**Background**

We make high-pressure pumps for shipyards and tank contractors. Their crews still strip steel hulls and tanks by hand, from baskets. They need a wall-climbing crawler robot that removes paint and rust with water jets. Our pump, ground supply box, radio remote and safety winch already exist, and yard fitters will do the repairs.

**Goals**

- Clean a strip at least 1.3 m wide in one pass, with all the pump's water: 30 l/min at 3,000 bar.
- Drive on vertical steel in any heading, at 0.5 km/h or more, with a rated load of 150 kg in hoses and cable.
- Cross 3 mm weld caps and 18 mm steps, and work on plates curved as in a tank of 4 m diameter.
- Stay on the wall when power fails. A stop command must halt the robot and end the jet.
- Let the operator set the nozzles' height and tilt by hand.

**Constraints**

- 60 robots a year. This is a premium tool: reliability comes before price, but tooling must pay at this volume.
- At most 85 kg.
- In its transport position, at most 1.4 m long, 1.05 m wide and 0.7 m high.
- Supply is 48 V DC, 1.2 kW at most, through a 14 mm tether.
- The water hose is 22 mm outside. High-pressure connections are 9/16 inch, coned and threaded.
- Protection to IP65, in spray, salt and paint debris.
- The safety rope may pull from any side. It must arrest robot and rated load after a 0.5 m fall; the rope's stiffness is 20 kN/m.
- A fitter must be able to exchange a drive or the jet tool without dismantling the rest.

**Design reasoning**

**What the wall, the jet and the rope ask**

This layout adds up to about 97 kg, not 85, so I size it for that. With the rated load it weighs 247 kg × 9.81 = 2.42 kN, and on a wall the tyres carry all of it by friction. The water leaves at about 775 m/s, so 0.5 kg/s pushes the tool off the wall with 390 N. A 0.5 m fall into the rope gives W(1 + √(1 + 2kh/W)) = 9.8 kN.

**Holding on without power**

A suction chamber 0.3 bar below ambient needs 0.36 m² for a pull of 10.8 kN, and a seal that crosses an 18 mm step. Electromagnets let go when the tether fails. I use permanent magnets.

Under each drive axle lies a row of five neodymium segments, 146 mm wide. I estimate its pull at 5.4 kN on flat plate and 3.9 kN with both tyres on a 3 mm weld. The stainless skid below it stands 5.8 mm off the wall before the tyres press in, and its ramps stay inside the tyres' circle. Stronger rows would grip better, but the drives could not lift them over the step. A 3.7 kN magnet between the tail wheels keeps the tail down when the robot heads downwards.

**Four tyres on a curved plate**

On a 2 m radius, a rigid frame with its tyres 147 and 357 mm from the middle lifts the outer ones by (357² − 147²)/4,000 = 26 mm. So the robot has two drive modules, 504 mm apart, and each rolls 10° either way. The roll axes lie 150 mm off the wall, so inside the tank they need asin(252/1,850) = 7.8°. The tail wheels sit on a rocker that rolls 10° each way, on a swivelling caster.

Gearbox and servo are 220 mm long, and there are only 158 mm between a module's tyres. They therefore lie lengthwise behind the axle and drive it through bevel gears. Their 100 mm barrel is also the pin of the roll hinge and turns in acetal bushes.

**Torque at the wheels**

Climbing asks 2.42 kN × 0.15 m / 2 = 182 N m of each module. A 400 W servo gives 1.27 N m. Through 70:1 and 4:1, at 70% efficiency, that makes 249 N m. At 3,000 rpm the 300 mm wheels run at 0.6 km/h. A needle bearing behind the pinion's overhung teeth takes about 1.8 times the mesh force, a ball bearing takes the pinion's thrust, and two 6008 ball bearings carry the axle. Each wheel sits on a 1:10 cone with a key in reserve, drawn up by one screw.

**Sweeping wider than the robot**

A cross rail for a 160 mm nozzle circle needs 1.14 m of travel, more than the robot may be wide. A swinging boom folds straight ahead for transport. At 885 mm reach and 50° each way it covers 2 × 885 × sin 50° + 160 = 1,516 mm. The reach also takes the guard past the tyres: its inner edge stays 767 mm from the swing axis, and the farthest tyre corner lies at 742 mm. Buffers end the swing just before the boom reaches the rope eyes.

With the boom across the slope, tool and hose ask about 65 N m, and starting adds 15. A worm gearbox behind a 10:1 planetary stage is rated here at 80 N m, and its clutch slips at 150. That leaves nothing for the stiffer lance and powered mount asked for below: each kilogram they add at the tip asks another 8.7 N m, so they need a stronger worm gearbox, still to be chosen. Recoil bends the swing shaft with 390 N × 0.885 m = 345 N m. Two tapered roller bearings about 124 mm apart take that as 2.8 kN each.

The boom is a 45 mm carbon tube of 0.51 kg; the same tube in aluminium weighs 0.89 kg. At its tip a slit clamp holds the lance, which slides 234 mm and tilts 23° outward.

**A frame that survives the rope**

A 40 × 5 mm cross tube of hardened 42CrMo4 joins the modules to two 8 mm side plates and carries a rope eye at each end. The eye's 24 × 28 mm neck in 7075 sees 9.8 kN × 90 mm / 2,688 mm³ = 328 MPa from a pull across the robot, and 281 from one along it. A diagonal pull brings a corner to √(328² + 281²) = 432 MPa, and 7075-T6 yields at about 500. Outside its collar, the tube sees 9.8 kN × 303 mm / 4,295 mm³ = 690 MPa in bending, and about 820 MPa with torsion. That rules out mild steel.

**Processes for sixty robots**

- Housings, hinges and clamps are milled or turned from aluminium, which needs no moulds. Pockets and corners follow cutter radii.
- Side plates and other flat profiles are laser-cut. Shafts are turned, and most are ground.
- The 240 wheels a year are sand-cast in A356 with 2° draft, then machined at rim and hub. Tyres are moulded onto them.
- The module covers are too deep to thermoform. At 120 of each a year, moulded ASA should cost about half as much as sintering, mould included. They have 2.5 mm walls, 1° draft and a leaning seam where the mould shuts.
- The two swing-drive hoods, one of each per robot, are printed in PA12.

Servos, gearboxes, bevel gears, bearings, magnets, plugs and every pressure part are bought.

**Water, current and stopping**

Jaws with rubber bushes hold the water hose on the boom's root, and a clamp under the tail plate takes the tether's pull. The drives may draw 10, 10 and 3.5 A. With 0.8 A for the controls that is 24.3 of 25 A. Motor, encoder, sensor and tether plugs have different threads, so none fits a socket of another kind. The module cables have slack for the roll.

A stop drops the spring brakes and opens the pump's dump valve. The drives hold the robot while the brakes close.

**Building and repairing it**

Each module is built aside, with its magnets pushed into a tunnel in epoxy. The swing drive, caster and control box go between the side plates, then the cross tube goes through. The modules slide on from the ends up to sleeves, are clamped, and get their covers and plugs. The uprights with the rope eyes follow, and the boom comes last. To exchange a module, a fitter takes off one upright, the covers, three screws and the plugs. Once the water hose and its clamp are off, four screws free the boom with its tool.

**Check against the brief**

- Cleaning width: met on flat plate, 1,516 mm, except when the safety rope runs forward from an eye, through the lance's path. There the operator stores after each turn how far the boom may swing towards the rope; the controls keep the boom still until then, and end the swing there. The rope's angle changes as the robot climbs, so this limit is to be tested. Full strips are cleaned heading down, or across with the rope on the upper eye. At the strip's edges the jets return only every 200° / 60°/s = 3.3 s. To leave no gaps between swings, the robot may advance 160 mm in that time, or 0.17 km/h. At that swing speed the jets' own tracks lie about 19 mm apart, so full stripping needs a slower swing and is to be tested.
- Water: the pressure parts are rated for 3,000 bar. Connections are met, 9/16 inch, coned and threaded, and the clamps fit the 22 mm hose and the 14 mm tether. Flow and recoil are to be tested.
- Speed: met for a straight climb, 0.6 km/h. Other headings are to be tested.
- Rated load: met in torque for a straight climb, 182 of 249 N m; the rest covers a rolling drag of 6% of the magnets' 14.5 kN, and solid tyres ask about half that. On a diagonal heading one module carries more than half, and turning adds the scrub of four tyres on two solid axles; both are to be tested. Missed in grip on wet paint. Running across a wall with the jet on and all tyres on a weld, the tyres need a friction of about 0.46, and wet paint may give 0.3. Even on flat plate they need about 0.32. On wet paint the load must be less until the magnet rows pull at least 1.6 times as much, on stronger drives: 0.46/0.3 = 1.53, and the rest covers about 11 kg of added weight. The rows already fill the room between the tyres, and the drives their barrels, so both need larger modules, still to be sized within the transport width; as 0.3 is a guess, a pull test on wet paint must then set the load.
- Weld caps: clearance met on flat plate, where 5.8 − 1.3 for the pressed-in tyres − 3 leaves 1.5 mm. On the outside of a 4 m tank the plate rises another 1.6 mm between the tyres, so there the skid can scrape a weld. Rows that pull 1.6 times as much press the tyres in by about 2.1 mm, so they must sit 2 mm higher, which costs pull. Grip as above.
- 18 mm step: missed at full load on wet paint. To push the tail wheels up, the drive tyres then need a friction of about 0.75, and the drives their peak torque. The stronger rows ease that only to roughly 0.75/1.6 = 0.47, and larger tail wheels, still to be sized, a little further, so on wet paint the load must stay less at such steps. The guard works 14 mm off the wall, so it must be raised by hand first.
- Curved plates: the modules' roll is met, 7.8 of 10°. The tail's is met too, 9.1 of 10°: on a diagonal heading the plate twists by 578 × 0.5 / 2,000 = 0.145 rad, or 8.3°, between axle and tail wheels, and a 3 mm weld under one of the tail wheels, which stand 204 mm apart, adds 0.8°. With 8° the last millimetre would have to come from the tyres, and on such a weld a tail wheel could lift. Full-width cleaning missed: along the tank, the wall at the ends of the swing stands 2,000 − √(2,000² − 678²) = 118 mm higher than in the middle, and the lance's height is set only by hand. The wall also leans there, by asin(678/2,000) = 20°. The strip must be narrower until a powered mount, yet to be worked out within the 25 A, makes the lance follow the wall in both height and tilt. The magnets' pull on a curve is to be tested. A module rolls only as its turning tyres slip sideways, so it follows with a delay.
- Holding without power: magnets and spring brakes are there for it; to be tested on a wall. Missed at full load on wet paint: with all tyres on a weld, merely standing, headed up or across, needs a friction of at least 2.42/(2 × 3.9) = 0.31, against perhaps 0.3. The stronger rows must mend this too, and until then the load must be less.
- Stop command: to be tested with the pump.
- Height and tilt by hand: met, 234 mm and 23°. At its lowest setting the lance must be raised before it is tilted, or the guard touches the wall.
- Mass: missed, about 97 kg. Magnets alone are 13.5 kg. Larger modules, the tube around the lance and its powered mount add more. Would the buyer accept a heavier robot?
- Transport size: met, 1.19 m long (1.23 m with the caster turned), 0.915 m wide and 0.60 m high, or 600 + 40 − 6 = 634 mm on its magnet shoes.
- Supply: met, 24.3 A at 48 V, or 1.17 kW.
- IP65: seals and plugs are chosen for it; to be tested.
- Rope: to be tested. The stresses leave little in the tube and the eye's neck, so each eye gets proof pulls of 9.8 kN along the robot and diagonally before delivery. People may be below, so an energy absorber between rope and eye must also lower the peak; its force and travel are to be worked out.
- Exchange by a fitter: met, as described.
- Price and tooling: not costed as a whole; whether the moulds pay at 60 robots a year is to be worked out before release.

Two weaknesses remain. The thin lance has its first resonance near 15 Hz, and the jet rotor passes it on the way to 25 Hz at each start. At 3,000 bar a crack can kill, so a stiff tube around the lance must take the bending; its size and its hold on swivel and inlet block are to be worked out. A higher resonance of the lance alone is not enough, as the boom sways at about 15 Hz too. The magnets cannot be switched off, and bare they can crush a hand. So the robot comes with an aluminium ramp, 40 mm thick, to get on and off the wall, and with polyethylene shoes as thick for its magnets. The skids stand only 5.8 mm off the ground, so the shoes are strapped on while the robot hangs by both rope eyes, and it then stands on them. The pull falls by about a tenth per millimetre, so I estimate that 40 mm leaves each magnet row about 0.1 kN. On the ramp the magnets therefore no longer hold the robot, and the way on and off a vertical wall is to be tested with the winch.

The model below does not yet have the larger modules and tail wheels, the powered mount, the stronger worm gearbox, the absorber, the tube around the lance, the ramp or the shoes. Grip, absorber and lance hold up its release, and so do the tests of swing limit and ramp, the costing of the moulds and the buyer's answer on the mass.

design.py (build123d, millimetres) builds the pieces and their assembly, and ends with product, the parts list, where each made piece names the folder of its shop programs. Its other words: bodies: what moves as one, the first standing still; joins: how the copies of a body hold; joints: a tree, each at 0 in the pose drawn; stops: copies that meet at the end of a range; couples: gears, screws, belts and cables; rolls: how it runs on the floor; cables: drawn only; order: each copy with the way it comes from, and how far; show: about six seconds of the product at work; along: threaded on before the wire is fixed; carries: the load of its use; yearly: how many are made in a year; spec: the ratings, loads, sizes and flows of such a product; drives: what moves each axis; tools: tool points with their payload. Part 1 of 4:

FILE: design.py
"""Magnetic wall-climbing crawler with a swinging water-jet boom. It drives toward -y; its left is +x; the wall is z = 0."""
import functools
from math import atan2, cos, hypot, radians, sin, sqrt, tan

from build123d import *


# ---------------------------------------------------------------- layout
WHEEL_R = 150
MODULE_X = 252                      # middle of each drive module
TUBE_Y, TUBE_Z = 200, 270           # cross tube
TUBE_D, TUBE_WALL, TUBE_LENGTH = 40, 5, 907     # the wall is sized for a fall into one rope eye
PIVOT_Y = 485                       # boom swing axis
BOOM_Z, BOOM_REACH, BOOM_ANGLE, SWING = 460, 885, 48, 50
ROLL, TAIL_ROLL = 10, 10             # of each module and of the tail wheels, each way
ROPE_PULL = 9800                    # N on one eye, from any side: robot and rated load fall 0.5 m into a rope of 20 kN/m
LEAD = 0.5                          # lead-in chamfer of seats and spigots
GRIP, BORE_GRIP = 0.006, 0.01       # on the radius of a k6 bearing seat or an m6 dowel, and of an N7 bore
KEY_GRIP = 0.03                     # on the width of a P9 keyseat
SHIM = 0.5                          # chosen at assembly, to set the bevel gears' backlash and the axle's end float
CLEAR = {3: 3.4, 4: 4.5, 5: 5.5, 6: 6.6, 8: 9, 10: 11, 12: 13.5}
COUNTERBORE = {4: 8, 5: 10, 6: 11, 8: 14, 10: 17, 12: 20}
PITCH = {3: 0.5, 4: 0.7, 5: 0.8, 6: 1, 8: 1.25, 10: 1.5, 12: 1.75}
CORD, GROOVE_W, GROOVE_DEPTH = 2.5, 3.3, 2      # O-rings and their grooves
MOTOR_THREAD, ENCODER_THREAD, SENSOR_THREAD, TETHER_THREAD = 20, 16, 12, 25     # sockets, all x 1.5: no plug fits a socket of another kind

# ---------------------------------------------------------------- wheels
TYRE_W, TYRE_X, TREADS, TREAD_DEPTH, TREAD_FLOOR, TREAD_SWEEP, TREAD_DRAFT = 52, 105, 40, 4, 4.5, 20, 33
RIM_R, RIM_WALL, RIM_W, RIM_BEVEL, WEB_R = 133, 6, 50, 1.5, 114
SPOKES, SPOKE_W, SPOKE_IN, SPOKE_OUT, FLUTE_DEPTH = 3, 44, -12, 4, 9
HUB_D, HUB_IN, HUB_OUT, HUB_NECK, DRAFT = 64, -33, 8, (60, 15), 2
SEAT_D, SEAT_TAPER, SEAT_KEY = 36, 10, (10, 8, 32)      # 1:10 cone with a DIN 6885 key; drawn up by M12, the cone alone carries 330 Nm
SEAT_ROOT = 38                                          # the cone's wide end, and the seal's track
HUB_CAP_D, HUB_CAP_H, HUB_CAP_SEAT, HUB_CAP_DISH, HUB_CAP_DISH_DEPTH = 72, 16, 5, 50, 1

# ---------------------------------------------------------------- drive module, about its axle
CASE_HALF, CASE_R, CASE_RING, CASE_BELLY, CHAMBER_R, CASE_BACK, CASE_TOP = 50, 92, 85, 98, 79, 118, 56
CASE_CHIN, CASE_POCKET, CASE_POCKET_Y, ROOF_POCKET, ROOF_POCKET_Y = 82, (18, 68, 16), 103, (56, 26, 20), 100
CAP_FLANGE, CAP_SPIGOT, CAP_HUB_D, CAP_HUB, CAP_PCD, CAP_POCKET, CAP_WALL = 6, 9, 80, 20, 171, 11, 5
AXLE_D, AXLE_HALF, AXLE_BEARING, AXLE_SEAL = 42, 109, (40, 68, 15), (SEAT_ROOT, 62, 7)      # bearing 6008; each seat is smaller than the one inside it
BEARING_X = CASE_HALF - CAP_SPIGOT
AXLE_BORE, AXLE_THREAD = (10.25, 100), 21       # the core holes of its two M12 threads run on, to lighten it
GEAR_HUB, GEAR_KEY, GEAR_KEY_X, SEAT_KEY_X = -8, (12, 8, 40), 16, 91
MODULE_M, PINION_TEETH, GEAR_TEETH, GEAR_FACE, GEAR_SHIFT, BACKLASH = 2.5, 15, 60, 22, 0.4, 0.25
PINION_NEEDLE, PINION_BEARING, PINION_BEARING_Y = (35, 55, 20), (35, 55, 10), 84    # NA4907 behind the teeth: 14 kN of its 50 at 500 Nm; 61907 locates the pinion
PLANET_RECESS, PLANET_PILOT_H, PINION_BORE = 3.2, 3, (20, 38)
PINION_SEAT, PINION_WAY = CASE_BACK - PINION_BEARING_Y + 0.2, 48
FLANGE_HALF, FLANGE_R, FLANGE_T, FLANGE_SPIGOT, FLANGE_GROOVE, FLANGE_BOLT = 56, 71, 8, 24, 13, (41, 46)
BARREL_D, BARREL_BORE, BARREL_END, BARREL_SCREW = 100, 94, 384, 5
BARREL_FLANGE, JOURNAL_BORE, JOURNAL_END = 14, 90, 266      # the barrel is the roll hinge's pin, and has a thicker wall as far as the knuckle reaches
BARREL_SEAT, BARREL_SEAT_DEPTH, BARREL_MOUTH, BARREL_MOUTH_DEPTH, BARREL_GROOVE = 95, 18.5, 96.5, 8, 11     # the mouth is wider than the O-ring, which passes the screw holes untouched
END_CAP_T, END_CAP_SPIGOT, END_CAP_RELIEF, SOCKET_Z, TAIL_SCREW_X = 6, 18, (84, 8), 15, 38
PLANET_Y, PLANET_D, PLANET_LENGTH, PLANET_PILOT, PLANET_PCD, PLANET_RATIO = CASE_BACK + FLANGE_SPIGOT, 80, 104, 60, 70, 70
SERVO_SIDE, SERVO_PILOT, SERVO_PCD, SERVO_SHAFT, SERVO_STATOR, SERVO_BRAKE, SERVO_LENGTH = 60, 50, 70, 14, 72, 98, 116    # 60 mm servo flange
# A Halbach row of five: with the tyres pressed in by 1.3 it pulls 5.4 kN on flat plate, and 3.9 kN with both on a 3 mm weld. More would stall the drives at an 18 mm step
POLE_W, CROSS_W, MAGNET_ANGLE, POTTING = 27, 32.5, 50, 0.2
SOLE_DEPTH, SOLE_HALF, RAMP = 142.5, 24, 17                 # its flat sole and two ramps stay inside the tyres' circle
YOKE_T, YOKE_W, YOKE_ANGLE, YOKE_SCREW_ANGLE, YOKE_SCREW_X = 4, 3 * POLE_W + 2 * CROSS_W, 36, 30, 25
YOKE_R = CASE_BELLY + YOKE_T
SKID_T, SKID_BEND, SKID_NOSE, SKID_WALL, SKID_TOP = 1.5, 6, 10, 70, -85
SKID_SCREW_XS, SKID_SCREW_Z, NOSE_SEAT, CHEEK_SCREWS = (-50, 0, 50), -98, 10, [(57, -96), (62, -114)]
# Each module rolls about its motor barrel, 150 off the wall. Running across a wall, robot and rated load tip the modules with 355 Nm; on a weld, with the jet on, the magnets hold 745
TUBE_RISE = TUBE_Z - WHEEL_R
KNUCKLE_HALF, KNUCKLE_END, KNUCKLE_R, KNUCKLE_NECK, KNUCKLE_CHIN = 32, 44, 59, 13, 92
CLAMP_FRONT, CLAMP_BACK, CLAMP_TOP, CLAMP_BORE, SLIT = -31, 38, 32, TUBE_D + 0.1, 4
PINCH_X, PINCH_Y, PINCH_SEAT, BOLT_PLAY = 20, 28, 18, 0.3
BUSH_D, BUSH_LENGTH, BUSH_FLANGE, END_FLOAT = 105, 20, (112, 1.8), 0.2
THRUST_GAP = KNUCKLE_END + BUSH_FLANGE[1] + END_FLOAT
SADDLE_Y, THRUST_T, CIRCLIP = CASE_BACK + FLANGE_T + BARREL_FLANGE, 10, (96.5, 3, 3.15)      # DIN 471 for a shaft of 100: groove diameter, thickness, groove width
SADDLE_T, SADDLE_SEAT, MAST_HALF, MAST_TOP, MAST_WEB = TUBE_Y - THRUST_GAP - SADDLE_Y, 5.5, 36, 144, 10
ROLL_PIN, ROLL_PIN_Z, ROLL_PIN_DEPTH, ROLL_BUFFER, STOP_WINDOW = (12, 40), 72, 24, (16, 14), 24
SLEEVE_D, SLEEVE_WALL = 45, 2       # between collar and knuckle: the stop that a module is slid up to

# ---------------------------------------------------------------- module covers, about the axle
COVER_HALF, COVER_WALL, COVER_BEVEL, COVER_SKIRT, COVER_CHIN, SEAM = 68, 2.5, 12, -58, -82, 0.8
COVER_LEAN = tan(radians(1))        # draft of flanks, nose and tail
SEAM_Z, SEAM_LEAN = 160, tan(radians(3))        # the seam passes over the cross tube so high; cavity and core shut along it, so it leans
COVER_FILLET = 1.5                  # in the corners inside, and at the roots of the bosses
CHIN_SCREW_Z, CHIN_POST, TAIL_POST = -46, 35, 40
COVER_NOSE, COVER_TAIL = -CASE_CHIN - CHIN_POST - COVER_WALL - 0.05, BARREL_END + END_CAP_T + TAIL_POST + COVER_WALL + 0.05
COVER_LINE = [(COVER_NOSE + COVER_LEAN * (-120 - CHIN_SCREW_Z), -120), (COVER_NOSE + COVER_LEAN * (-10 - CHIN_SCREW_Z), -10, 16), (-61, 95, 16), (TUBE_Y, 188, 110),
              (COVER_TAIL - COVER_LEAN * 100, 100, 20), (COVER_TAIL + COVER_LEAN * 120, -120)]
COVER_SCREW_X, COVER_SCREW_Y, WELL_D, WELL_FLOOR, WELL_FILLET = 26, THRUST_GAP + THRUST_T / 2, 10, 3, 0.7
TUBE_WINDOW, TAIL_WINDOW, TAIL_WINDOW_AT = (66, 84), (38, 76), (398, 10)
VENT, VENT_AT, VENT_DRAFT = (21, 25), (-26, 410), 4                                 # in the top of the tail; its walls lean where the cavity shuts on the core

# ---------------------------------------------------------------- frame
PLATE_X, PLATE_T = 87, 8
PLATE_LINE = [(-62, 255, 8), (-62, 282, 8), (70, 284, 80), (TUBE_Y, 322, 60), (380, 281, 120), (592, 281, 10), (592, 211, 10), (420, 211, 100), (176, 226, 50), (100, 253, 100)]
PLATE_WINDOWS = [(306, 250, 34), (355, 236, 22), (405, 236, 12)]
COLLAR_T, COLLAR_HALF, COLLAR_BOLT = 30, 38, 12
COLLAR_BOLTS = [(y, z) for y in (-13, 13) for z in (-28, 28)]
UPRIGHT_X, UPRIGHT_FOOT, UPRIGHT_NECK, UPRIGHT_SHOULDER, UPRIGHT_WAIST, EYE_Z, EYE_D, EYE_BORE = 428, (44, 60), (24, 28), 26, 130, 220, 50, 30
UPRIGHT_HEEL, UPRIGHT_BOLT, UPRIGHT_BOLT_XS = 36, 80, (-10, 10)                    # two bolts from below
UPRIGHT_BORE = TUBE_D + 0.05        # slides on the plated tube
DECK_TOP, DECK_T, DECK_HALF, DECK_BOLTS, DECK_DOWEL = 280, 24, 60, (-40, 0, 40), 52
TAIL_Y, TAIL_Z, TAIL_T, TAIL_HALF, TAIL_BOLT, TAIL_DOWEL = 545, 215, 16, 42, 23, 34
TETHER_D, TETHER_CLAMP, TETHER_CLAMP_AT, TETHER_CLAMP_BOLT = 14, (42, 30, 33), (-63, 12), 13        # DIN 3015-1 clamp, group 2, under the tail plate
STAY_T, STAY_BOLTS = 10, [(573, 246), (573, 268)]
STAY_LINE = [(557, 234, 5), (557, 290, 30), (633, 366, 30), (633, 440, 8), (657, 440, 8), (657, 356, 50), (589, 288, 20), (589, 234, 5)]
HANDLE_Y, HANDLE_Z, HANDLE_D, HANDLE_WALL, HANDLE_STRAIGHT, HANDLE_R, HANDLE_BEND, HANDLE_END = 660, 405, 22, 2, 220, 90, 42, 44

# ---------------------------------------------------------------- tail caster
CASTER_R, CASTER_W, TRAIL, CASTER_AXLE_D = 80, 40, 33, 17
FORK_HALF, FORK_TOP, FORK_CHIN, FORK_FOOT, FORK_GAP, FORK_CHEEK = 22, 120, 78, 51, 30, 10
ROCKER_HALF, ROCKER_W, ROCKER_FOOT, ROCKER_TOP, ROCKER_Z = 81, 38, 46, 95, 62
ROCKER_PIN, ROCKER_BUSH, ROCKER_FLANGE = 12, (14, 12), (20, 1)                      # shoulder screw ISO 7379, in flanged bushes ISO 3547
CASTER_BEARING, CASTER_DROP, CASTER_PILOT, CASTER_PCD, SPINDLE_STUB = (20, 42, 15), 90, 48, 68, 25      # tapered roller bearings 32004, back to back
CASTER_SEAL, CASTER_SEAL_SEAT, CASTER_CAP_H = (28, 42, 7), 8, 7
SPINDLE_WASHER = (8.4, 23, 4)                                                       # DIN 6340
# Heading down with the rated load, the tail lifts with 1150 N standing, 1420 N at the drives' rated torque and 2400 N at their peak
# The magnet holds 3700 N on flat plate, and 2650 N with the tail wheels on a 3 mm weld
TAIL_MAGNET_W, TAIL_MAGNET_L, TAIL_MAGNET_GAP, TAIL_SOLE_HALF, TAIL_RAMP = 160, 84, 6, 22, 26
TAIL_MAGNET_BOLTS = [(x, y) for x in (-56, 56) for y in (-13.5, 13.5)]

# ---------------------------------------------------------------- control box, about the middle of its underside
BOX_Y, BOX_Z, BOX_X_HALF, BOX_Y_HALF, BOX_H, BOX_WALL, BOX_FLOOR, BOX_CORNER = 52, 255, 78, 98, 84, 5, 10, 18
BOX_FOOT, BOX_FOOT_HALF, BOX_BOLTS, BOX_BOLT_Z = 18, 66, (-57, 0, 57), 9
BOX_POCKET = (132, 80, 6)                                                           # in the underside, between the drives' screws
LID_SCREWS = [(x, y) for x in (-77, 77) for y in (-60, -20, 20, 60)] + [(x, y) for x in (-40, 0, 40) for y in (-97, 97)]
LID_T, GASKET_T, GASKET_SQUEEZE, LID_BOSS_R, LID_BOSS_H = 4, 2, 0.3, 6, 13
BOX_SOCKETS, BOX_SOCKET_Z, PLUG_TILT, TETHER_X, SENSOR_X, BREATHER_Z = (-36, 0, 36), 54, 35, -35, 30, 40
FLANK_THREADS = {1: (MOTOR_THREAD, ENCODER_THREAD, ENCODER_THREAD), -1: (MOTOR_THREAD, ENCODER_THREAD, MOTOR_THREAD)}      # the third on each side is the swing motor's
DRIVE_SIZE, DRIVE_XS, DRIVE_Y, DRIVE_BOLT = (38, 84, 22), (42, -42, 0), 20, 46
DRIVE_HEADERS, HEADER_H = {"motor": (0, 22, 12), "encoder": (32, 16, 8)}, 6         # y, width and depth of the keyed sockets on a drive's top
CONTACTOR_AT, RESISTOR_AT, FUSES_AT, EAR_BOLT = (-28, -66), (30, -77), (30, -52), 22
CONTACTOR_SIZE, RESISTOR_SIZE, FUSES_SIZE = (36, 34, 46), (36, 26, 16), (36, 18, 26)
BOARD_SIZE, BOARD_Y, BOARD_T, STANDOFF = (84, 124), 20, 1.6, 35
BOARD_NOTCH, BOARD_HOLES = (21, 26), [(-21, -57), (21, -57), (-14, 57), (21, 57)]   # the notch is the room for the tether's inner plug
BOARD_PLUGS = {"supply": (-35, 28), "contactor": (-6, -54), "left brake": (35, -44), "right brake": (-35, -44), "swing brake": (-35, 12), "bus": (36, 44), "tether": (3.5, 56),
               "boom encoder": (35, -22)}

# ---------------------------------------------------------------- swing drive
WORM_HALF, WORM_OFFSET, WORM_PILOT, WORM_PCD, WORM_BORE, WORM_INPUT, WORM_RATIO = 46, 50, 70, 85, 25, 80, 30    # size 50 worm gearbox
WORM_Z = DECK_TOP + WORM_HALF
STAGE_LENGTH, STAGE_PCD, STAGE_RATIO = 60, 72, 10
HOOD_LEFT, HOOD_FRONT, HOOD_BACK, HOOD_HALF, HOOD_WALL, HOOD_BOLTS = -30, 223, 326, 36, 3, [(258, 281), (308, 281)]
HOOD_LEAD = 280
STAGE_HOOD_BACK, HOOD_LIP, HOOD_LIP_T, LIP_SCREWS = 388, 18, 2.5, [(-18, 315), (18, 315)]
TURRET_Z, TURRET_D, TURRET_H, TURRET_WEB = DECK_TOP + 2 * WORM_HALF, 104, 33, 7
TOP_BEARING, FOOT_BEARING, SWING_SEAL = (30, 55, 17), (25, 47, 15), (45, 55, 7)     # 32006 and 32005
FOOT_SEAT = FOOT_BEARING[1] - 2 * BORE_GRIP
SHAFT_FOOT, SHAFT_TOP, WORM_KEY, HUB_KEY = 245, 423, (8, 7, 63), (8, 7, 22)
SWING_HUB_Z, SWING_HUB_D, SWING_HUB_BOSS, SWING_HUB_H = TURRET_Z + TURRET_WEB + TOP_BEARING[2], 92, 16, 32
HUB_SHRINK, WASHER_D, WASHER_T = 0.04, 40, 8                                        # the hub is shrunk on, and carries 180 Nm without its key
STOP_D, STOP_R, STOP_ANGLE, STOP_PIN, STOP_DOWEL, BUFFER = 10, 38, 68.5, 32, 28, (14, 16)       # the dowel meets a buffer at 50.3 degrees, before boom and upright meet
STOP_TRACK, STOP_FLOOR, TURRET_SEAT = (61, 100), 22, 14                              # the channel that the stops stand in
NUT_COVER_H, SENSOR_SIZE, SENSOR_BOLT = 19, (32, 32, 10), 27.5                      # the boom's encoder reads a magnet in the shaft's foot through the cover

# ---------------------------------------------------------------- boom and tool, along the boom from the swing axis
BOOM_D, BOOM_BORE, BOOM_START, BOOM_END, GLUE_GAP = 45, 39, -40, 790, 0.1
ROOT_HALF, ROOT_SIDE, ROOT_H, ROOT_BOLT_SEAT = 40, 42, 32, 23
ROOT_BOLTS = [(x, y) for x in (-18, 18) for y in (-31, 31)]
ROOT_DOWELS, ROOT_SCREWS = [(-30, -12), (30, 12)], [(0, -33), (0, 33)]
JAW_T, JAW_HALF, JAW_H, JAW_BORE, HOSE_Y, JAW_BOLT = 20, 60, 27, 34, 22, 53
JAW_GAP, HOSE_D = 3, 22                                                             # the jaws close on slit rubber bushes, 1 smaller than a DN8 hose
FORK_D, FORK_PLUG, FORK_SLOT, FORK_FLATS, FORK_ROOT, FORK_END, TILT_AT = 50, 60, 20, 40, 40, 73, 58
LANCE_D, LANCE_BORE = 14.3, 4.8                                                     # 9/16 inch high-pressure tube
LANCE_OFFSET = BOOM_REACH - BOOM_END - TILT_AT
LANCE_CLAMP_H, LANCE_CLAMP_W, LANCE_PINCH = 52, 36, [(LANCE_OFFSET + 15, z) for z in (-14, 14)]
LANCE_CLAMP_BACK, LANCE_CLAMP_FRONT = LANCE_OFFSET - 15, LANCE_OFFSET + 24          # the jaws are slit from end to end, past the bore, so that they close on an undersize lance
INLET_Z, INLET_SIZE, INLET_GLAND, PORT_DEPTH = 534, (34, 64, 66), 38, 18
SWIVEL_Z, SWIVEL_D, SWIVEL_H, SWIVEL_PCD = 62, 50, 148, 38
BAR_Z, BAR_HALF, NOZZLE_R, NOZZLE_Z = 38, 96, 80, 20
JET_D, JET_LEAN = 0.8, 5                                                            # two jets pass 30 l/min at 3000 bar, push with 390 N and spin the bar with 2.7 Nm
TILT_RANGE = 23                                                                     # outward, to the fork's cheeks; a heel stops the lance upright, so the guard can't reach a tyre
RING_D, RING_T, RING_Z, RING_H, RING_BOLTS = 220, 10, 14, 24, (6, 18)
BRIDGE_T, BRIDGE_W, BRIDGE_BEND, BRIDGE_EYE, BRIDGE_BORE = 5, 36, 7, 60, 24

PX, NX, PY, NY, PZ, NZ = (1, 0, 0), (-1, 0, 0), (0, 1, 0), (0, -1, 0), (0, 0, 1), (0, 0, -1)
ON_FLOOR, HANGING = (Align.CENTER, Align.CENTER, Align.MIN), (Align.CENTER, Align.CENTER, Align.MAX)


# ================================================================ drawing aids
def facing(at, normal, x=None):
    """The place at a point whose z looks along the normal."""
    return Plane(origin=at, z_dir=normal, x_dir=x or (PY if abs(normal[0]) > 0.9 else PX if normal[0] == 0 else None)).location


def circle_of(pcd, count, start=0):
    return [(pcd / 2 * cos(radians(start + 360 * k / count)), pcd / 2 * sin(radians(start + 360 * k / count))) for k in range(count)]


def half_section(*corners):
    """The sketch of a turned piece from corners (radius, z) or (radius, z, chamfer)."""
    points = []
    for before, corner, after in zip(corners[-1:] + corners[:-1], corners, corners[1:] + corners[:1]):
        here = Vector(corner[:2])
        points += [here + (Vector(other[:2]) - here).normalized() * corner[2] for other in (before, after)] if len(corner) > 2 else [here]
    with BuildSketch(Plane.XZ) as sketch:
        Polygon(*points, align=None)
    return sketch.sketch


def outline(plane, corners):
    """The sketch of a polygon from corners (u, v) or (u, v, radius)."""
    with BuildSketch(plane) as sketch:
        Polygon(*[corner[:2] for corner in corners], align=None)
        for u, v, radius in (corner for corner in corners if len(corner) > 2):
            fillet(sketch.vertices().sort_by_distance((u, v, 0))[0], radius)
    return sketch.sketch


def mirrored(corners):
    """A half outline completed about u = 0."""
    return corners + [(-corner[0], *corner[1:]) for corner in reversed(corners)]


def holes(points, normal, d, depth, lead=0):
    """Flat-bottomed holes from points of a face that looks along the normal, with a lead-in chamfer."""
    with Locations(*[facing(point, normal) for point in points]):
        Cylinder(d / 2, depth, align=HANGING, mode=Mode.SUBTRACT)
        if lead:
            Cone(d / 2, d / 2 + lead, lead, align=HANGING, mode=Mode.SUBTRACT)


def tapped(points, normal, d, engaged):
    """Blind metric threads that take a screw so deep, with room for the tap."""
    holes(points, normal, d, engaged + 3.5 * PITCH[d])


def counterbored(points, normal, d, seat, depth):
    holes(points, normal, CLEAR[d], depth)
    holes(points, normal, COUNTERBORE[d], seat)


def rod(d, z0, z1, mode=Mode.ADD):
    with Locations((0, 0, z0)):
        Cylinder(d / 2, z1 - z0, align=ON_FLOOR, mode=mode)


def block(x0, x1, y0, y1, z0, z1, mode=Mode.ADD):
    with Locations((x0, y0, z0)):
        Box(x1 - x0, y1 - y0, z1 - z0, align=Align.MIN, mode=mode)


def hexagon(flats, z):
    with BuildSketch(Plane.XY.offset(z)) as sketch:
        RegularPolygon(flats / 2, 6, major_radius=False)
    return sketch.sketch


def key_seat(key, d, z):
    """The round-ended seat of a DIN 6885 key in a shaft along z, on its +x side."""
    with BuildSketch(Plane((d / 2 - key[1] + 3, 0, z), x_dir=PZ, z_dir=PX)) as sketch:
        SlotOverall(key[2], key[0] - KEY_GRIP)
    return sketch.sketch


def keyway(key, d, z0, z1):
    """The broached way of that key in a hub."""
    block(0, d / 2 + 3.3, -key[0] / 2, key[0] / 2, z0, z1, Mode.SUBTRACT)


def split_clamp(half_x, z, top, pinch_xs, pinch_depth):
    """Bore, slit and upright pinch screws of a clamp on the cross tube, which lies at z."""
    holes([(half_x, 0, z)], PX, CLAMP_BORE, 2 * half_x, LEAD)
    holes([(-half_x, 0, z)], NX, CLAMP_BORE, 1, LEAD)
    block(-half_x, half_x, 0, CLAMP_BACK, z - SLIT / 2, z + SLIT / 2, Mode.SUBTRACT)
    counterbored([(x, PINCH_Y, z + top) for x in pinch_xs], PZ, 8, top - PINCH_SEAT, top)
    tapped([(x, PINCH_Y, z) for x in pinch_xs], PZ, 8, pinch_depth)


def cross_bolts(points, normal, d, wall, reach):
    """Holes for bolts through a wall and the cross tube, and their threads, which reach so far beyond the tube's axis."""
    holes(points, normal, d + BOLT_PLAY, wall)
    tapped([Vector(point) - Vector(normal) * wall for point in points], normal, d, reach)


def strip_section(half_path, thickness):
    """The section in y and z of a symmetric bent strip. Its path runs along the lower face from the middle: (flat, angle, inner radius), up is positive."""
    point, heading, lower, upper = Vector(0, 0), 0, [], []
    for flat, angle, radius in half_path:
        along, up = Vector(1, 0).rotate(Axis.Z, heading), Vector(0, 1).rotate(Axis.Z, heading)
        if flat:
            lower.append((point, point + along * flat))
            upper.append(tuple(p + up * thickness for p in lower[-1]))
            point += along * flat
        if angle:
            centre = point + up * (radius + thickness if angle > 0 else -radius)
            for edge, start in ((lower, point), (upper, point + up * thickness)):
                edge.append(tuple(centre + (start - centre).rotate(Axis.Z, angle * share) for share in (0, 0.5, 1)))
            point, heading = lower[-1][-1], heading + angle
    with BuildSketch(Plane.YZ) as sketch:
        with BuildLine():
            for points in lower + upper + [(lower[0][0], upper[0][0]), (lower[-1][-1], upper[-1][-1])]:
                (Line if len(points) == 2 else ThreePointArc)(*points)
        make_face()
        mirror(about=Plane.YZ)
    return sketch.sketch


def sector(r0, r1, angle):
    """The section in y and z of an arc that hangs under the axle."""
    return Pos(0, 0, -r1) * strip_section([(0, angle, r0)], r1 - r0)


# ================================================================ wheels
def wheel_blank(stock=0):
    """The casting, parted at the inner face of the spokes; stock lies on the faces that are turned."""
    rim_in, hub, half, rise = RIM_R - RIM_WALL, HUB_D / 2, RIM_W / 2 + stock, tan(radians(DRAFT))
    rim = [(RIM_R + stock, -half), (RIM_R + stock + 1.2, SPOKE_IN), (RIM_R + stock, half)] if stock else [(RIM_R, -half), (RIM_R, half)]
    with BuildPart() as blank:
        revolve(outline(Plane.XZ, [(0, HUB_IN - stock), (hub, HUB_IN - stock), (hub + rise * (SPOKE_IN - HUB_IN), SPOKE_IN, 3), (rim_in - rise * (SPOKE_IN + half), SPOKE_IN, 4), (rim_in, -half), *rim,
                                   (rim_in, half), (rim_in - rise * (half - SPOKE_OUT), SPOKE_OUT, 4), (hub + 0.3, SPOKE_OUT, 3), (hub, HUB_OUT + stock), (0, HUB_OUT + stock)]), Axis.Z)
        with BuildSketch(Plane.XY.offset(SPOKE_OUT)) as windows:
            Circle(WEB_R)
            Circle(HUB_D / 2 + 6, mode=Mode.SUBTRACT)
            with PolarLocations(0, SPOKES):
                Rectangle(RIM_R, SPOKE_W, align=(Align.MIN, Align.CENTER), mode=Mode.SUBTRACT)
            fillet(windows.vertices(), 12)
        with BuildSketch(Plane.XY.offset(SPOKE_OUT)) as flutes:
            with PolarLocations(80, SPOKES):
                SlotOverall(76, 22)
        for sketch, depth in ((windows, SPOKE_OUT - SPOKE_IN), (flutes, FLUTE_DEPTH)):
            for face in sketch.sketch.faces():
                extrude(-face, amount=depth, taper=DRAFT, mode=Mode.SUBTRACT)
        fillet(blank.edges().filter_by_position(Axis.Z, SPOKE_OUT - FLUTE_DEPTH - 0.01, SPOKE_OUT - FLUTE_DEPTH + 0.01).filter_by(lambda edge: edge.bounding_box().size.Z < 0.01), 3)
    return blank.part


def seat_r(z):
    """The radius of a wheel's cone, at z from the middle of its rim."""
    return (SEAT_ROOT - (z - HUB_IN) / SEAT_TAPER) / 2


def make_wheel():
    with BuildPart() as wheel:
        add(wheel_blank())
        chamfer(wheel.edges().filter_by(GeomType.CIRCLE).filter_by(lambda edge: abs(edge.radius - RIM_R) < 0.01), RIM_BEVEL)
        revolve(half_section((HUB_NECK[0] / 2, HUB_IN), (HUB_D, HUB_IN), (HUB_D, HUB_IN + HUB_NECK[1]), (HUB_NECK[0] / 2, HUB_IN + HUB_NECK[1])), Axis.Z, mode=Mode.SUBTRACT)
        with Locations((0, 0, HUB_IN)):
            Cone(seat_r(HUB_IN), seat_r(HUB_OUT), HUB_OUT - HUB_IN, align=ON_FLOOR, mode=Mode.SUBTRACT)
        chamfer(wheel.edges().filter_by(GeomType.CIRCLE).filter_by(lambda edge: edge.is_closed and edge.radius < SEAT_ROOT / 2 + 0.1), LEAD)
        keyway(SEAT_KEY, SEAT_D, HUB_IN, HUB_OUT)
    return wheel.part


def make_tyre():
    with BuildPart() as groove:                             # one chevron, its walls drafted for the mould's segments
        for rise in (0, TREAD_DEPTH + 1):
            with BuildSketch(Plane.YZ.offset(WHEEL_R - TREAD_DEPTH + rise)):
                run, reach, width = TREAD_SWEEP / 2, TYRE_W / 2 + 1, TREAD_FLOOR + 2 * rise * tan(radians(TREAD_DRAFT))
                Polygon((run - width / 2, 0), (run + width / 2, 0), (width / 2 - run, reach), (-width / 2 - run, reach), align=None)
        loft(ruled=True)
        mirror(about=Plane.XY)
    side = [(RIM_R, RIM_W / 2 - RIM_BEVEL), (RIM_R - RIM_BEVEL, RIM_W / 2), (RIM_R - RIM_BEVEL, TYRE_W / 2), (WHEEL_R, TYRE_W / 2, 2)]
    with BuildPart() as tyre:                               # 80 Shore A, vulcanised on the blasted and primed rim, with a lip round each edge
        revolve(half_section(*side, *((r, -z, *rest) for r, z, *rest in reversed(side))), Axis.Z)
        with PolarLocations(0, TREADS, start_angle=180 / TREADS):
            add(groove.part, mode=Mode.SUBTRACT)
    return tyre.part


def make_hub_cap():
    pilot, dish = seat_r(HUB_OUT) - 0.1, HUB_CAP_H - HUB_CAP_DISH_DEPTH
    with BuildPart() as cap:
        revolve(half_section((CLEAR[12] / 2, -2), (pilot, -2, LEAD), (pilot, 0), (HUB_CAP_D / 2, 0, LEAD), (HUB_CAP_D / 2, HUB_CAP_H, 2.5), (HUB_CAP_DISH / 2 + HUB_CAP_DISH_DEPTH, HUB_CAP_H),
                             (HUB_CAP_DISH / 2, dish), (COUNTERBORE[12] / 2, dish, LEAD), (COUNTERBORE[12] / 2, HUB_CAP_SEAT), (CLEAR[12] / 2, HUB_CAP_SEAT)), Axis.Z)
    return cap.part


def make_axle():
    gear, journal, track, cone = AXLE_D / 2, AXLE_BEARING[0] / 2 + GRIP, BEARING_X + AXLE_BEARING[2], TYRE_X + HUB_IN
    end = [(journal, track), (SEAT_ROOT / 2, track + 2), (SEAT_ROOT / 2, cone), (seat_r(AXLE_HALF - TYRE_X), AXLE_HALF, 1), (0, AXLE_HALF)]
    with BuildPart() as axle:
        revolve(half_section(*((r, -z, *rest) for r, z, *rest in reversed(end)), (journal, -BEARING_X), (journal + 4, -BEARING_X, LEAD), (journal + 4, GEAR_HUB, LEAD), (gear, GEAR_HUB),
                             (gear, BEARING_X - 3), (journal, BEARING_X - 1), *end), Axis.Z)
        extrude(key_seat(GEAR_KEY, AXLE_D, GEAR_KEY_X), amount=10, mode=Mode.SUBTRACT)
        for side in (1, -1):
            extrude(key_seat(SEAT_KEY, SEAT_D, side * SEAT_KEY_X), amount=10, mode=Mode.SUBTRACT)
            tapped([(0, 0, side * AXLE_HALF)], (0, 0, side), 12, AXLE_THREAD)
            holes([(0, 0, side * AXLE_HALF)], (0, 0, side), *AXLE_BORE)
    return axle.part


# ================================================================ gear case and motor cartridge
CAP_BOLTS = circle_of(CAP_PCD, 6)
FLANGE_BOLTS = [(u * FLANGE_BOLT[0], v * FLANGE_BOLT[1]) for u in (-1, 1) for v in (-1, 1)]
YOKE_WAYS = [(0, side * sin(radians(YOKE_SCREW_ANGLE)), -cos(radians(YOKE_SCREW_ANGLE))) for side in (-1, 1)]


def yoke_screws(way, radius):
    return [(x, way[1] * radius, way[2] * radius) for x in (-YOKE_SCREW_X, YOKE_SCREW_X)]


def make_gear_case():
    belly = Vector(0, -CASE_BELLY).rotate(Axis.Z, YOKE_ANGLE)
    with BuildPart() as case:
        with BuildSketch(Plane.YZ) as side:
            with BuildLine():
                Polyline((-belly.X, belly.Y), (-CASE_CHIN, -CASE_TOP), (-CASE_CHIN, 0), (0, 0), (0, CASE_TOP), (CASE_BACK, CASE_TOP), (CASE_BACK, -CASE_TOP), (CASE_CHIN, -CASE_TOP), belly)
                ThreePointArc(belly, (0, -CASE_BELLY), (-belly.X, belly.Y))
            make_face()
            Circle(CASE_RING)
            with Locations(*CAP_BOLTS):                     # a rib for each screw of the caps
                Circle(CASE_R - CAP_PCD / 2)
            fillet([v for v in side.vertices() if abs(hypot(v.X, v.Y) - CASE_RING) < 0.01] + [side.vertices().sort_by_distance((CASE_CHIN, -CASE_TOP, 0))[0]], 10.5)
        extrude(amount=CASE_HALF, both=True)
        for side in (1, -1):
            holes([(side * CASE_HALF, 0, 0)], (side, 0, 0), 2 * CHAMBER_R, CASE_HALF, 1)
            tapped([(side * CASE_HALF, y, z) for y, z in CAP_BOLTS], (side, 0, 0), 5, 10)
            for place, size in ((facing((side * CASE_HALF, CASE_POCKET_Y, 0), (side, 0, 0)), CASE_POCKET), (facing((0, ROOF_POCKET_Y, side * CASE_TOP), (0, 0, side)), ROOF_POCKET)):
                with BuildSketch(place):
                    RectangleRounded(*size[:2], 8.5)
                extrude(amount=-size[2], mode=Mode.SUBTRACT)
        holes([(0, CASE_BACK, 0)], PY, PINION_BEARING[1], PINION_SEAT, LEAD)
        holes([(0, CASE_BACK, 0)], PY, PINION_WAY, 50)
        tapped([(x, CASE_BACK, z) for x, z in FLANGE_BOLTS], PY, 8, 18)
        tapped([(0, -CASE_CHIN, CHIN_SCREW_Z)], NY, 5, 8)
        for way in YOKE_WAYS:
            tapped(yoke_screws(way, CASE_BELLY), way, 6, 11)
    return case.part


def make_bearing_cap():
    spigot, seat, floor = CHAMBER_R - 0.06, AXLE_BEARING[1] / 2 + 0.01, AXLE_BEARING[2] + SHIM - CAP_SPIGOT      # H7: the cap slides off its bearing, to change the shim
    groove = CHAMBER_R - GROOVE_DEPTH
    with BuildPart() as cap:
        revolve(half_section((seat, -CAP_SPIGOT, LEAD), (spigot, -CAP_SPIGOT, LEAD), (spigot, -3 - GROOVE_W), (groove, -3 - GROOVE_W), (groove, -3), (spigot, -3), (spigot, 0),
                             (CASE_R, 0), (CASE_R, CAP_FLANGE, 1), (CAP_HUB_D / 2, CAP_FLANGE), (CAP_HUB_D / 2, CAP_HUB, 1), (AXLE_SEAL[1] / 2, CAP_HUB, LEAD),
                             (AXLE_SEAL[1] / 2, CAP_HUB - 9), (seat - 5, CAP_HUB - 9), (seat - 5, floor), (seat, floor)), Axis.Z)
        with BuildSketch(Plane.XY.offset(-CAP_SPIGOT)) as pockets:
            Circle(CHAMBER_R - CAP_WALL)
            Circle(seat + CAP_WALL, mode=Mode.SUBTRACT)
            with PolarLocations(0, 3):
                Rectangle(2 * CASE_R, 6, mode=Mode.SUBTRACT)
            fillet(pockets.vertices(), 7)
        extrude(amount=CAP_POCKET, mode=Mode.SUBTRACT)
        holes([(x, y, CAP_FLANGE) for x, y in CAP_BOLTS], PZ, CLEAR[5], CAP_FLANGE)
    return cap.part


def bevel_gear(teeth, mate, shift):
    """Cone sizes and one tooth of a straight bevel gear about z with its apex at the origin: root at heel and toe (radius, z), and the tooth on the +x side."""
    cone, distance = atan2(teeth, mate), MODULE_M / 2 * hypot(teeth, mate)
    pitch, out = Vector(sin(cone), 0, cos(cone)) * distance, Vector(cos(cone), 0, -sin(cone))
    r = distance * tan(cone)                                # pitch radius on the back cone
    base, involute = r * cos(radians(20)), lambda a: tan(a) - a
    half = (MODULE_M * (radians(90) + 2 * shift * tan(radians(20))) - BACKLASH) / (2 * r) + involute(radians(20))
    root, tip = r - (1.25 - shift) * MODULE_M, r + (1 + shift) * MODULE_M
    radii = [root - 0.6] + [root + (tip - root) * k / 4 for k in range(1, 5)] if shift > 0 else [root - 0.6, tip]
    flank = [(q, half - involute(atan2(sqrt(max(q * q - base * base, 0)), base))) for q in radii]
    heel = [pitch + out * (q * cos(a) - r) + Vector(0, q * sin(a), 0) for q, a in flank + [(q, -a) for q, a in reversed(flank)]]
    toe = 1 - GEAR_FACE / distance
    tooth = Solid.make_loft([Wire.make_polygon([point * size for point in heel]) for size in (0.997, toe + 0.005)], ruled=True)
    heel_root = pitch + out * (root - r)
    return (heel_root.X, heel_root.Z), (heel_root.X * toe, heel_root.Z * toe), tooth


def make_bevel_wheel():
    heel, toe, tooth = bevel_gear(GEAR_TEETH, PINION_TEETH, -GEAR_SHIFT)
    with BuildPart() as wheel:
        revolve(half_section((AXLE_D / 2, GEAR_HUB, 1), (30, GEAR_HUB, 1), (30, 23), (toe[0] - 1.6, 23), toe, heel, (heel[0] - 2, 31), (30, 31), (30, 39.5), (24.4, 39.5),
                             (24.4, BEARING_X), (AXLE_D / 2, BEARING_X, LEAD)), Axis.Z)
        with PolarLocations(0, GEAR_TEETH, start_angle=180 / GEAR_TEETH):
            add(tooth)
        keyway(GEAR_KEY, AXLE_D, GEAR_HUB, BEARING_X)
    return wheel.part


def make_bevel_pinion():
    heel, toe, tooth = bevel_gear(PINION_TEETH, GEAR_TEETH, GEAR_SHIFT)
    shank, end, bore = PINION_BEARING[0] / 2 + GRIP, REAR_BEARING_Y + PINION_BEARING[2], PINION_BORE[0] / 2 + 0.01
    way, relief, collar = end - PINION_BORE[1], PINION_BORE[0] / 2 + 3.25, PINION_BEARING_Y - 3
    with BuildPart() as pinion:                             # the keyway is slotted into a relief groove
        revolve(half_section((0, toe[1]), toe, heel, (heel[0], collar), (shank + 2, collar), (shank + 2, PINION_BEARING_Y), (shank, PINION_BEARING_Y), (shank, end, 1),
                             (bore, end, LEAD), (bore, way), (relief, way), (relief, way - 4), (0, way - 4)), Axis.Z)
        with PolarLocations(0, PINION_TEETH):
            add(tooth)
        block(0, PINION_BORE[0] / 2 + 2.8, -3, 3, way, end, Mode.SUBTRACT)
    return pinion.part


FLANGE_SEAL_D, SPACER_Y = JOURNAL_BORE - 2 * GROOVE_DEPTH, PINION_BEARING_Y + PINION_NEEDLE[2]
FLANGE_NOSE, REAR_BEARING_Y = CASE_BACK - SPACER_Y, PLANET_Y - PLANET_PILOT_H - SHIM - PINION_BEARING[2]
PLANET_BOLTS = circle_of(PLANET_PCD, 4, 45)


def make_pinion_spacer():
    bore, length = PINION_BEARING[0] / 2 + 0.1, REAR_BEARING_Y - SPACER_Y
    with BuildPart() as spacer:
        revolve(half_section((bore, 0, 0.3), (20, 0), (20, length), (bore, length, 0.3)), Axis.Z)
    return spacer.part


def make_motor_flange():
    recess, spigot, groove = FLANGE_SPIGOT - PLANET_RECESS, JOURNAL_BORE / 2 - 0.05, FLANGE_SEAL_D / 2
    pilot, seat, floor = PINION_BEARING[1] / 2 - 0.02, PINION_BEARING[1] / 2 + 0.01, REAR_BEARING_Y - CASE_BACK - SHIM
    with BuildPart() as flange:
        revolve(half_section((23.5, -FLANGE_NOSE), (pilot, -FLANGE_NOSE, LEAD), (pilot, 0), (FLANGE_R, 0), (FLANGE_R, FLANGE_T), (spigot, FLANGE_T), (spigot, FLANGE_GROOVE), (groove, FLANGE_GROOVE),
                             (groove, FLANGE_GROOVE + GROOVE_W), (spigot, FLANGE_GROOVE + GROOVE_W), (spigot, FLANGE_SPIGOT, LEAD), (PLANET_PILOT / 2 + 0.02, FLANGE_SPIGOT, LEAD),
                             (PLANET_PILOT / 2 + 0.02, recess), (seat, recess, LEAD), (seat, floor), (23.5, floor)), Axis.Z)
        Box(2 * FLANGE_HALF, 2 * FLANGE_HALF, 100, mode=Mode.INTERSECT)
        with BuildSketch():
            Circle((FLANGE_SEAL_D + CORD + GROOVE_W) / 2)
            Circle((FLANGE_SEAL_D + CORD - GROOVE_W) / 2, mode=Mode.SUBTRACT)
        extrude(amount=GROOVE_DEPTH, mode=Mode.SUBTRACT)
        holes([(x, y, 0) for x, y in FLANGE_BOLTS], NZ, CLEAR[8], FLANGE_T)
        counterbored([(x, y, 0) for x, y in PLANET_BOLTS], NZ, 6, FLANGE_SPIGOT - 10, FLANGE_SPIGOT)
    return flange.part


BARREL_Y, CIRCLIP_Y = CASE_BACK + FLANGE_T, TUBE_Y + THRUST_GAP + THRUST_T
BARREL_LENGTH, BARREL_ROOT = BARREL_END - BARREL_Y, 1.5


def make_motor_barrel():
    r, clip, journal = BARREL_D / 2, CIRCLIP_Y - BARREL_Y, JOURNAL_END - BARREL_Y
    mouth = [(r, 0, LEAD), (BARREL_MOUTH / 2, 0, LEAD), (BARREL_MOUTH / 2, BARREL_MOUTH_DEPTH), (BARREL_SEAT / 2, BARREL_MOUTH_DEPTH + 2), (BARREL_SEAT / 2, BARREL_SEAT_DEPTH),
             (BARREL_BORE / 2, BARREL_SEAT_DEPTH + 0.5)]
    with BuildPart() as barrel:                             # hard anodised: the knuckle's bushes run on it
        revolve(half_section((JOURNAL_BORE / 2, 0, 1), (FLANGE_R, 0), (FLANGE_R, BARREL_FLANGE), (r, BARREL_FLANGE, BARREL_ROOT), (r, clip), (CIRCLIP[0] / 2, clip), (CIRCLIP[0] / 2, clip + CIRCLIP[2]),
                             (r, clip + CIRCLIP[2]), *((q, BARREL_LENGTH - z, *rest) for q, z, *rest in mouth), (BARREL_BORE / 2, journal + 2), (JOURNAL_BORE / 2, journal)), Axis.Z)
        Box(2 * FLANGE_HALF, 2 * FLANGE_HALF, BARREL_LENGTH, align=ON_FLOOR, mode=Mode.INTERSECT)
        holes([(x, y, 0) for x, y in FLANGE_BOLTS], NZ, CLEAR[8], BARREL_FLANGE)
        for x, y in circle_of(2, 4, 45):
            holes([(x * r, y * r, BARREL_LENGTH - BARREL_SCREW)], (x, y, 0), CLEAR[4], 5)
    return barrel.part


def make_end_cap():
    land, spigot, groove = BARREL_MOUTH / 2 - 0.1, BARREL_SEAT / 2 - 0.1, BARREL_SEAT / 2 - GROOVE_DEPTH
    relief, ledge = END_CAP_RELIEF[0] / 2, END_CAP_RELIEF[1] - END_CAP_SPIGOT
    with BuildPart() as cap:                                # a land for the screws, then the O-ring's groove
        revolve(half_section((0, -2), (33, -2), (33, ledge, 1), (relief, ledge), (relief, -END_CAP_SPIGOT, 1), (spigot, -END_CAP_SPIGOT, LEAD), (spigot, -BARREL_GROOVE - GROOVE_W),
                             (groove, -BARREL_GROOVE - GROOVE_W), (groove, -BARREL_GROOVE), (spigot, -BARREL_GROOVE), (spigot, -BARREL_MOUTH_DEPTH - 0.5), (land, 0.5 - BARREL_MOUTH_DEPTH), (land, 0),
                             (BARREL_D / 2, 0), (BARREL_D / 2, END_CAP_T, 1), (0, END_CAP_T)), Axis.Z)
        for y, d in ((SOCKET_Z, MOTOR_THREAD), (-SOCKET_Z, ENCODER_THREAD)):
            holes([(0, y, END_CAP_T)], PZ, d, END_CAP_T + 2)
        tapped([(x, 0, END_CAP_T) for x in (-TAIL_SCREW_X, TAIL_SCREW_X)], PZ, 5, 9)
        for x, y in circle_of(2, 4, 45):
            tapped([(x * BARREL_MOUTH / 2, y * BARREL_MOUTH / 2, -BARREL_SCREW)], (x, y, 0), 4, 8.5)
    return cap.part


# ================================================================ magnets
# Yoke, nose bars and skid make a tunnel. A screw press pushes the magnets in from one end, in epoxy, and a cheek closes each end
SKID_DEPTH = SOLE_DEPTH + POTTING
BEND_RUN, NOSE_RUN = SKID_BEND * tan(radians(RAMP / 2)), SKID_NOSE * tan(radians(45 - RAMP / 2))
SKID_PATH = [(SOLE_HALF - BEND_RUN, RAMP, SKID_BEND), ((SKID_WALL - SOLE_HALF) / cos(radians(RAMP)) - BEND_RUN - NOSE_RUN, 90 - RAMP, SKID_NOSE),
             (SKID_TOP + SKID_DEPTH - (SKID_WALL - SOLE_HALF) * tan(radians(RAMP)) - NOSE_RUN, 0, 0)]
NOSE = Rot(YOKE_SCREW_ANGLE, 0, 0)                          # a nose bar's z lies along its screws


def make_yoke():
    with BuildPart() as yoke:
        extrude(sector(CASE_BELLY, YOKE_R, YOKE_ANGLE), amount=YOKE_W / 2, both=True)
        for way in YOKE_WAYS:
            holes(yoke_screws(way, YOKE_R), way, CLEAR[6], YOKE_T + 1)
    return yoke.part


def under_skid(grow, inner):
    """In y and z, the room inside the skid, grown by so much, from an inner radius about the axle outward."""
    sole, corner, wall = SKID_DEPTH + grow, SOLE_HALF + grow * tan(radians(RAMP / 2)), SKID_WALL + grow
    with BuildSketch(Plane.YZ) as room:
        add(outline(Plane.XY, mirrored([(corner, -sole, SKID_BEND + grow), (wall, (wall - corner) * tan(radians(RAMP)) - sole, SKID_NOSE + grow), (wall, SKID_TOP)])))
        Circle(inner, mode=Mode.SUBTRACT)
    return room.sketch


def make_magnet(width):
    with BuildPart() as magnet:
        extrude(under_skid(-POTTING, YOKE_R + POTTING), amount=width / 2 - 0.05, both=True)
        extrude(outline(Plane.YZ, [(0, 0), *mirrored([(WHEEL_R * tan(radians(MAGNET_ANGLE / 2)), -WHEEL_R)])]), amount=width, both=True, mode=Mode.INTERSECT)
    return magnet.part


def on_nose(x, y, z):
    """A point or direction of the module as the rear nose bar has it."""
    return tuple(Vector(x, y, z).rotate(Axis.X, -YOKE_SCREW_ANGLE))

def make_nose_bar():
    reach = 2 * WHEEL_R
    with BuildPart() as bar:                                # backs the skid where a step's edge meets it
        extrude(NOSE.inverse() * under_skid(0, YOKE_R), amount=YOKE_W / 2, both=True)
        edge = POTTING - reach * tan(radians(YOKE_SCREW_ANGLE - MAGNET_ANGLE / 2))
        extrude(outline(Plane.YZ, [(POTTING, 0), (edge, -reach), (reach, -reach), (reach, 0)]), amount=YOKE_W, both=True, mode=Mode.INTERSECT)
        counterbored([(x, 0, -WHEEL_R) for x in (-YOKE_SCREW_X, YOKE_SCREW_X)], NZ, 6, WHEEL_R - YOKE_R - NOSE_SEAT, WHEEL_R - CASE_BELLY)
        tapped([on_nose(x, SKID_WALL, SKID_SCREW_Z) for x in SKID_SCREW_XS], on_nose(*PY), 4, 8.5)
        for side in (1, -1):
            tapped([on_nose(side * YOKE_W / 2, y, z) for y, z in CHEEK_SCREWS], (side, 0, 0), 4, 8.5)
    return bar.part


def make_skid():
    with BuildPart() as skid:
        extrude(Pos(0, 0, -SKID_DEPTH - SKID_T) * strip_section(SKID_PATH, SKID_T), amount=YOKE_W / 2, both=True)
        holes([(x, WHEEL_R, SKID_SCREW_Z) for x in SKID_SCREW_XS], PY, CLEAR[4] + 0.5, 2 * WHEEL_R)
    return skid.part


def make_magnet_cheek():
    with BuildPart() as cheek:
        extrude(Plane.YZ.to_local_coords(under_skid(SKID_T, CASE_BELLY + 2)), amount=SKID_T, dir=PZ)
        holes([(y, z, SKID_T) for y, z in mirrored(CHEEK_SCREWS)], PZ, CLEAR[4], SKID_T)
    return cheek.part


# ================================================================ roll hinge
# Saddle and thrust collar lie across the barrel, with y away from the wall. The knuckle runs between them, and their masts carry the covers
STOP_HALF, STOP_Z = ROLL_PIN_Z * sin(radians(ROLL)) + ROLL_BUFFER[0] / 2, ROLL_PIN_Z * cos(radians(ROLL))


def mast(window_foot):
    """A mast from the barrel's axis to the covers, with a window from so high."""
    with BuildSketch() as sketch:
        add(outline(Plane.XY, mirrored([(MAST_HALF, 0), (MAST_HALF, MAST_TOP, 2)])))
        add(outline(Plane.XY, mirrored([(MAST_HALF - MAST_WEB, window_foot, 6.5), (MAST_HALF - MAST_WEB, MAST_TOP - 16, 6.5)])), mode=Mode.SUBTRACT)
    return sketch.sketch


def crest_threads(z):
    tapped([(x, MAST_TOP, z) for x in (-COVER_SCREW_X, COVER_SCREW_X)], PY, 5, 9)


def make_saddle():
    with BuildPart() as saddle:
        with BuildSketch() as face:
            Circle(FLANGE_R)
            Rectangle(2 * FLANGE_HALF, 2 * FLANGE_HALF, mode=Mode.INTERSECT)
            add(mast(STOP_Z + STOP_WINDOW / 2 + MAST_WEB))
            fillet([face.vertices().sort_by_distance((x, FLANGE_HALF, 0))[0] for x in (-MAST_HALF, MAST_HALF)], 6.5)
            with Locations((0, STOP_Z)):                    # the knuckle's buffer meets the ends of this window
                RectangleRounded(2 * STOP_HALF, STOP_WINDOW, 6.5, mode=Mode.SUBTRACT)
        extrude(amount=SADDLE_T)
        holes([(0, 0, 0)], NZ, BARREL_D + 0.2, SADDLE_T, BARREL_ROOT)
        counterbored([(x, y, SADDLE_T) for x, y in FLANGE_BOLTS], PZ, 8, SADDLE_T - SADDLE_SEAT, SADDLE_T)
        crest_threads(TUBE_Y - COVER_SCREW_Y - SADDLE_Y)
    return saddle.part


def make_thrust_collar():
    with BuildPart() as collar:
        with BuildSketch():
            Circle(KNUCKLE_R)
            add(mast(KNUCKLE_R + 2))
            Circle(BARREL_D / 2 + 0.2, mode=Mode.SUBTRACT)
        extrude(amount=THRUST_T)
        holes([(KNUCKLE_R, 0, THRUST_T / 2)], PX, 5, KNUCKLE_R)
        crest_threads(THRUST_T / 2)
    return collar.part


def make_knuckle():
    """About the barrel's axis, under the cross tube."""
    top, low = TUBE_RISE + CLAMP_TOP, -KNUCKLE_R - 1
    with BuildPart() as knuckle:
        with BuildSketch(Plane.XZ) as face:
            add(outline(Plane.XY, mirrored([(KNUCKLE_NECK, 0), (KNUCKLE_NECK, KNUCKLE_CHIN, 10.5), (KNUCKLE_HALF, KNUCKLE_CHIN), (KNUCKLE_HALF, top)])))
            Circle(KNUCKLE_R)
            fillet([face.vertices().sort_by_distance((x, KNUCKLE_R, 0))[0] for x in (-KNUCKLE_NECK, KNUCKLE_NECK)], 20)
        extrude(amount=KNUCKLE_END, both=True)
        extrude(outline(Plane.YZ, [(-KNUCKLE_END, low), (KNUCKLE_END, low), (KNUCKLE_END, KNUCKLE_R + 4, 12),
                                   (CLAMP_BACK, KNUCKLE_CHIN - 8, 12), (CLAMP_BACK, top, 2), (CLAMP_FRONT, top, 16), (CLAMP_FRONT, KNUCKLE_CHIN - 6, 10.5), (-KNUCKLE_END, KNUCKLE_CHIN - 10, 2)]),
                amount=2 * KNUCKLE_R, both=True, mode=Mode.INTERSECT)
        for side in (-1, 1):
            holes([(0, side * KNUCKLE_END, 0)], (0, side, 0), BUSH_D, KNUCKLE_END, LEAD)
        holes([(0, -KNUCKLE_END, ROLL_PIN_Z)], NY, ROLL_PIN[0], ROLL_PIN_DEPTH, LEAD)
        split_clamp(KNUCKLE_HALF, TUBE_RISE, CLAMP_TOP, (-PINCH_X, PINCH_X), 17)
        cross_bolts([(0, 0, top)], PZ, 10, CLAMP_TOP, 38)
    return knuckle.part


def make_hinge_bush():
    bore, seat, (rim, thick) = BARREL_D / 2 + 0.2, BUSH_D / 2 + 0.045, BUSH_FLANGE       # the bore allows for the press fit and for swelling
    with BuildPart() as bush:
        revolve(half_section((bore, -BUSH_LENGTH, LEAD), (seat, -BUSH_LENGTH, LEAD), (seat, 0), (rim / 2, 0), (rim / 2, thick), (bore, thick, LEAD)), Axis.Z)
    return bush.part


# ================================================================ module covers
@functools.cache
def cover_body(wall):
    """The module's outer form, or the room that a wall leaves inside it."""
    with BuildPart() as body:
        side = outline(Plane.YZ, COVER_LINE)
        extrude(offset(side, -wall, mode=Mode.PRIVATE) if wall else side, amount=2 * COVER_HALF, both=True)
        extrude(outline(Plane.XZ, mirrored([(COVER_HALF - wall - COVER_LEAN * z, z) for z in (-130, 200)])), amount=500, both=True, mode=Mode.INTERSECT)
        flanks = body.faces().sort_by(Axis.X)
        chamfer([edge for flank in (flanks[0], flanks[-1]) for edge in flank.edges() if edge.center().Z > COVER_CHIN - 20], COVER_BEVEL - wall * (2 - sqrt(2)))
        if wall:
            fillet([edge for edge in body.edges() if edge.center().Z > COVER_CHIN - 20 and edge.bounding_box().size.X < COVER_BEVEL / 2], COVER_FILLET)
    return body.part


COVER_HEM = [(-170, COVER_CHIN), (-70, COVER_CHIN), (-20, COVER_SKIRT), (480, COVER_SKIRT)]
CHIN_SCREW = (0, -CASE_CHIN, CHIN_SCREW_Z)
TAIL_SCREWS = [(x, BARREL_END + END_CAP_T, 0) for x in (-TAIL_SCREW_X, TAIL_SCREW_X)]


def crest_screws(side):
    return [(x, TUBE_Y + side * COVER_SCREW_Y, MAST_TOP) for x in (-COVER_SCREW_X, COVER_SCREW_X)]


def seam_y(z):
    return TUBE_Y + SEAM_LEAN * (SEAM_Z - z)


def cover_share(side):
    """In side view, what belongs to the front (-1) or the rear cover (1)."""
    seam = [(seam_y(z) + side * SEAM / 2, z) for z in (220, COVER_SKIRT)]
    hem = COVER_HEM[-1:] if side > 0 else COVER_HEM[-2::-1]
    return outline(Plane.YZ, seam + hem + [(hem[-1][0], 220)])


def cover_windows(side):
    with BuildSketch(Plane.YZ) as windows:
        with Locations((TUBE_Y, TUBE_RISE - 3)):
            SlotOverall(TUBE_WINDOW[1], TUBE_WINDOW[0], rotation=90)
        if side > 0:
            with Locations(TAIL_WINDOW_AT):
                RectangleRounded(*TAIL_WINDOW, 10)
        else:
            with Locations((45, -45)):                      # it slips over the bearing hubs from the front and above
                SlotCenterToCenter(hypot(90, 90), CAP_HUB_D + 5, rotation=-45)
    return windows.sketch
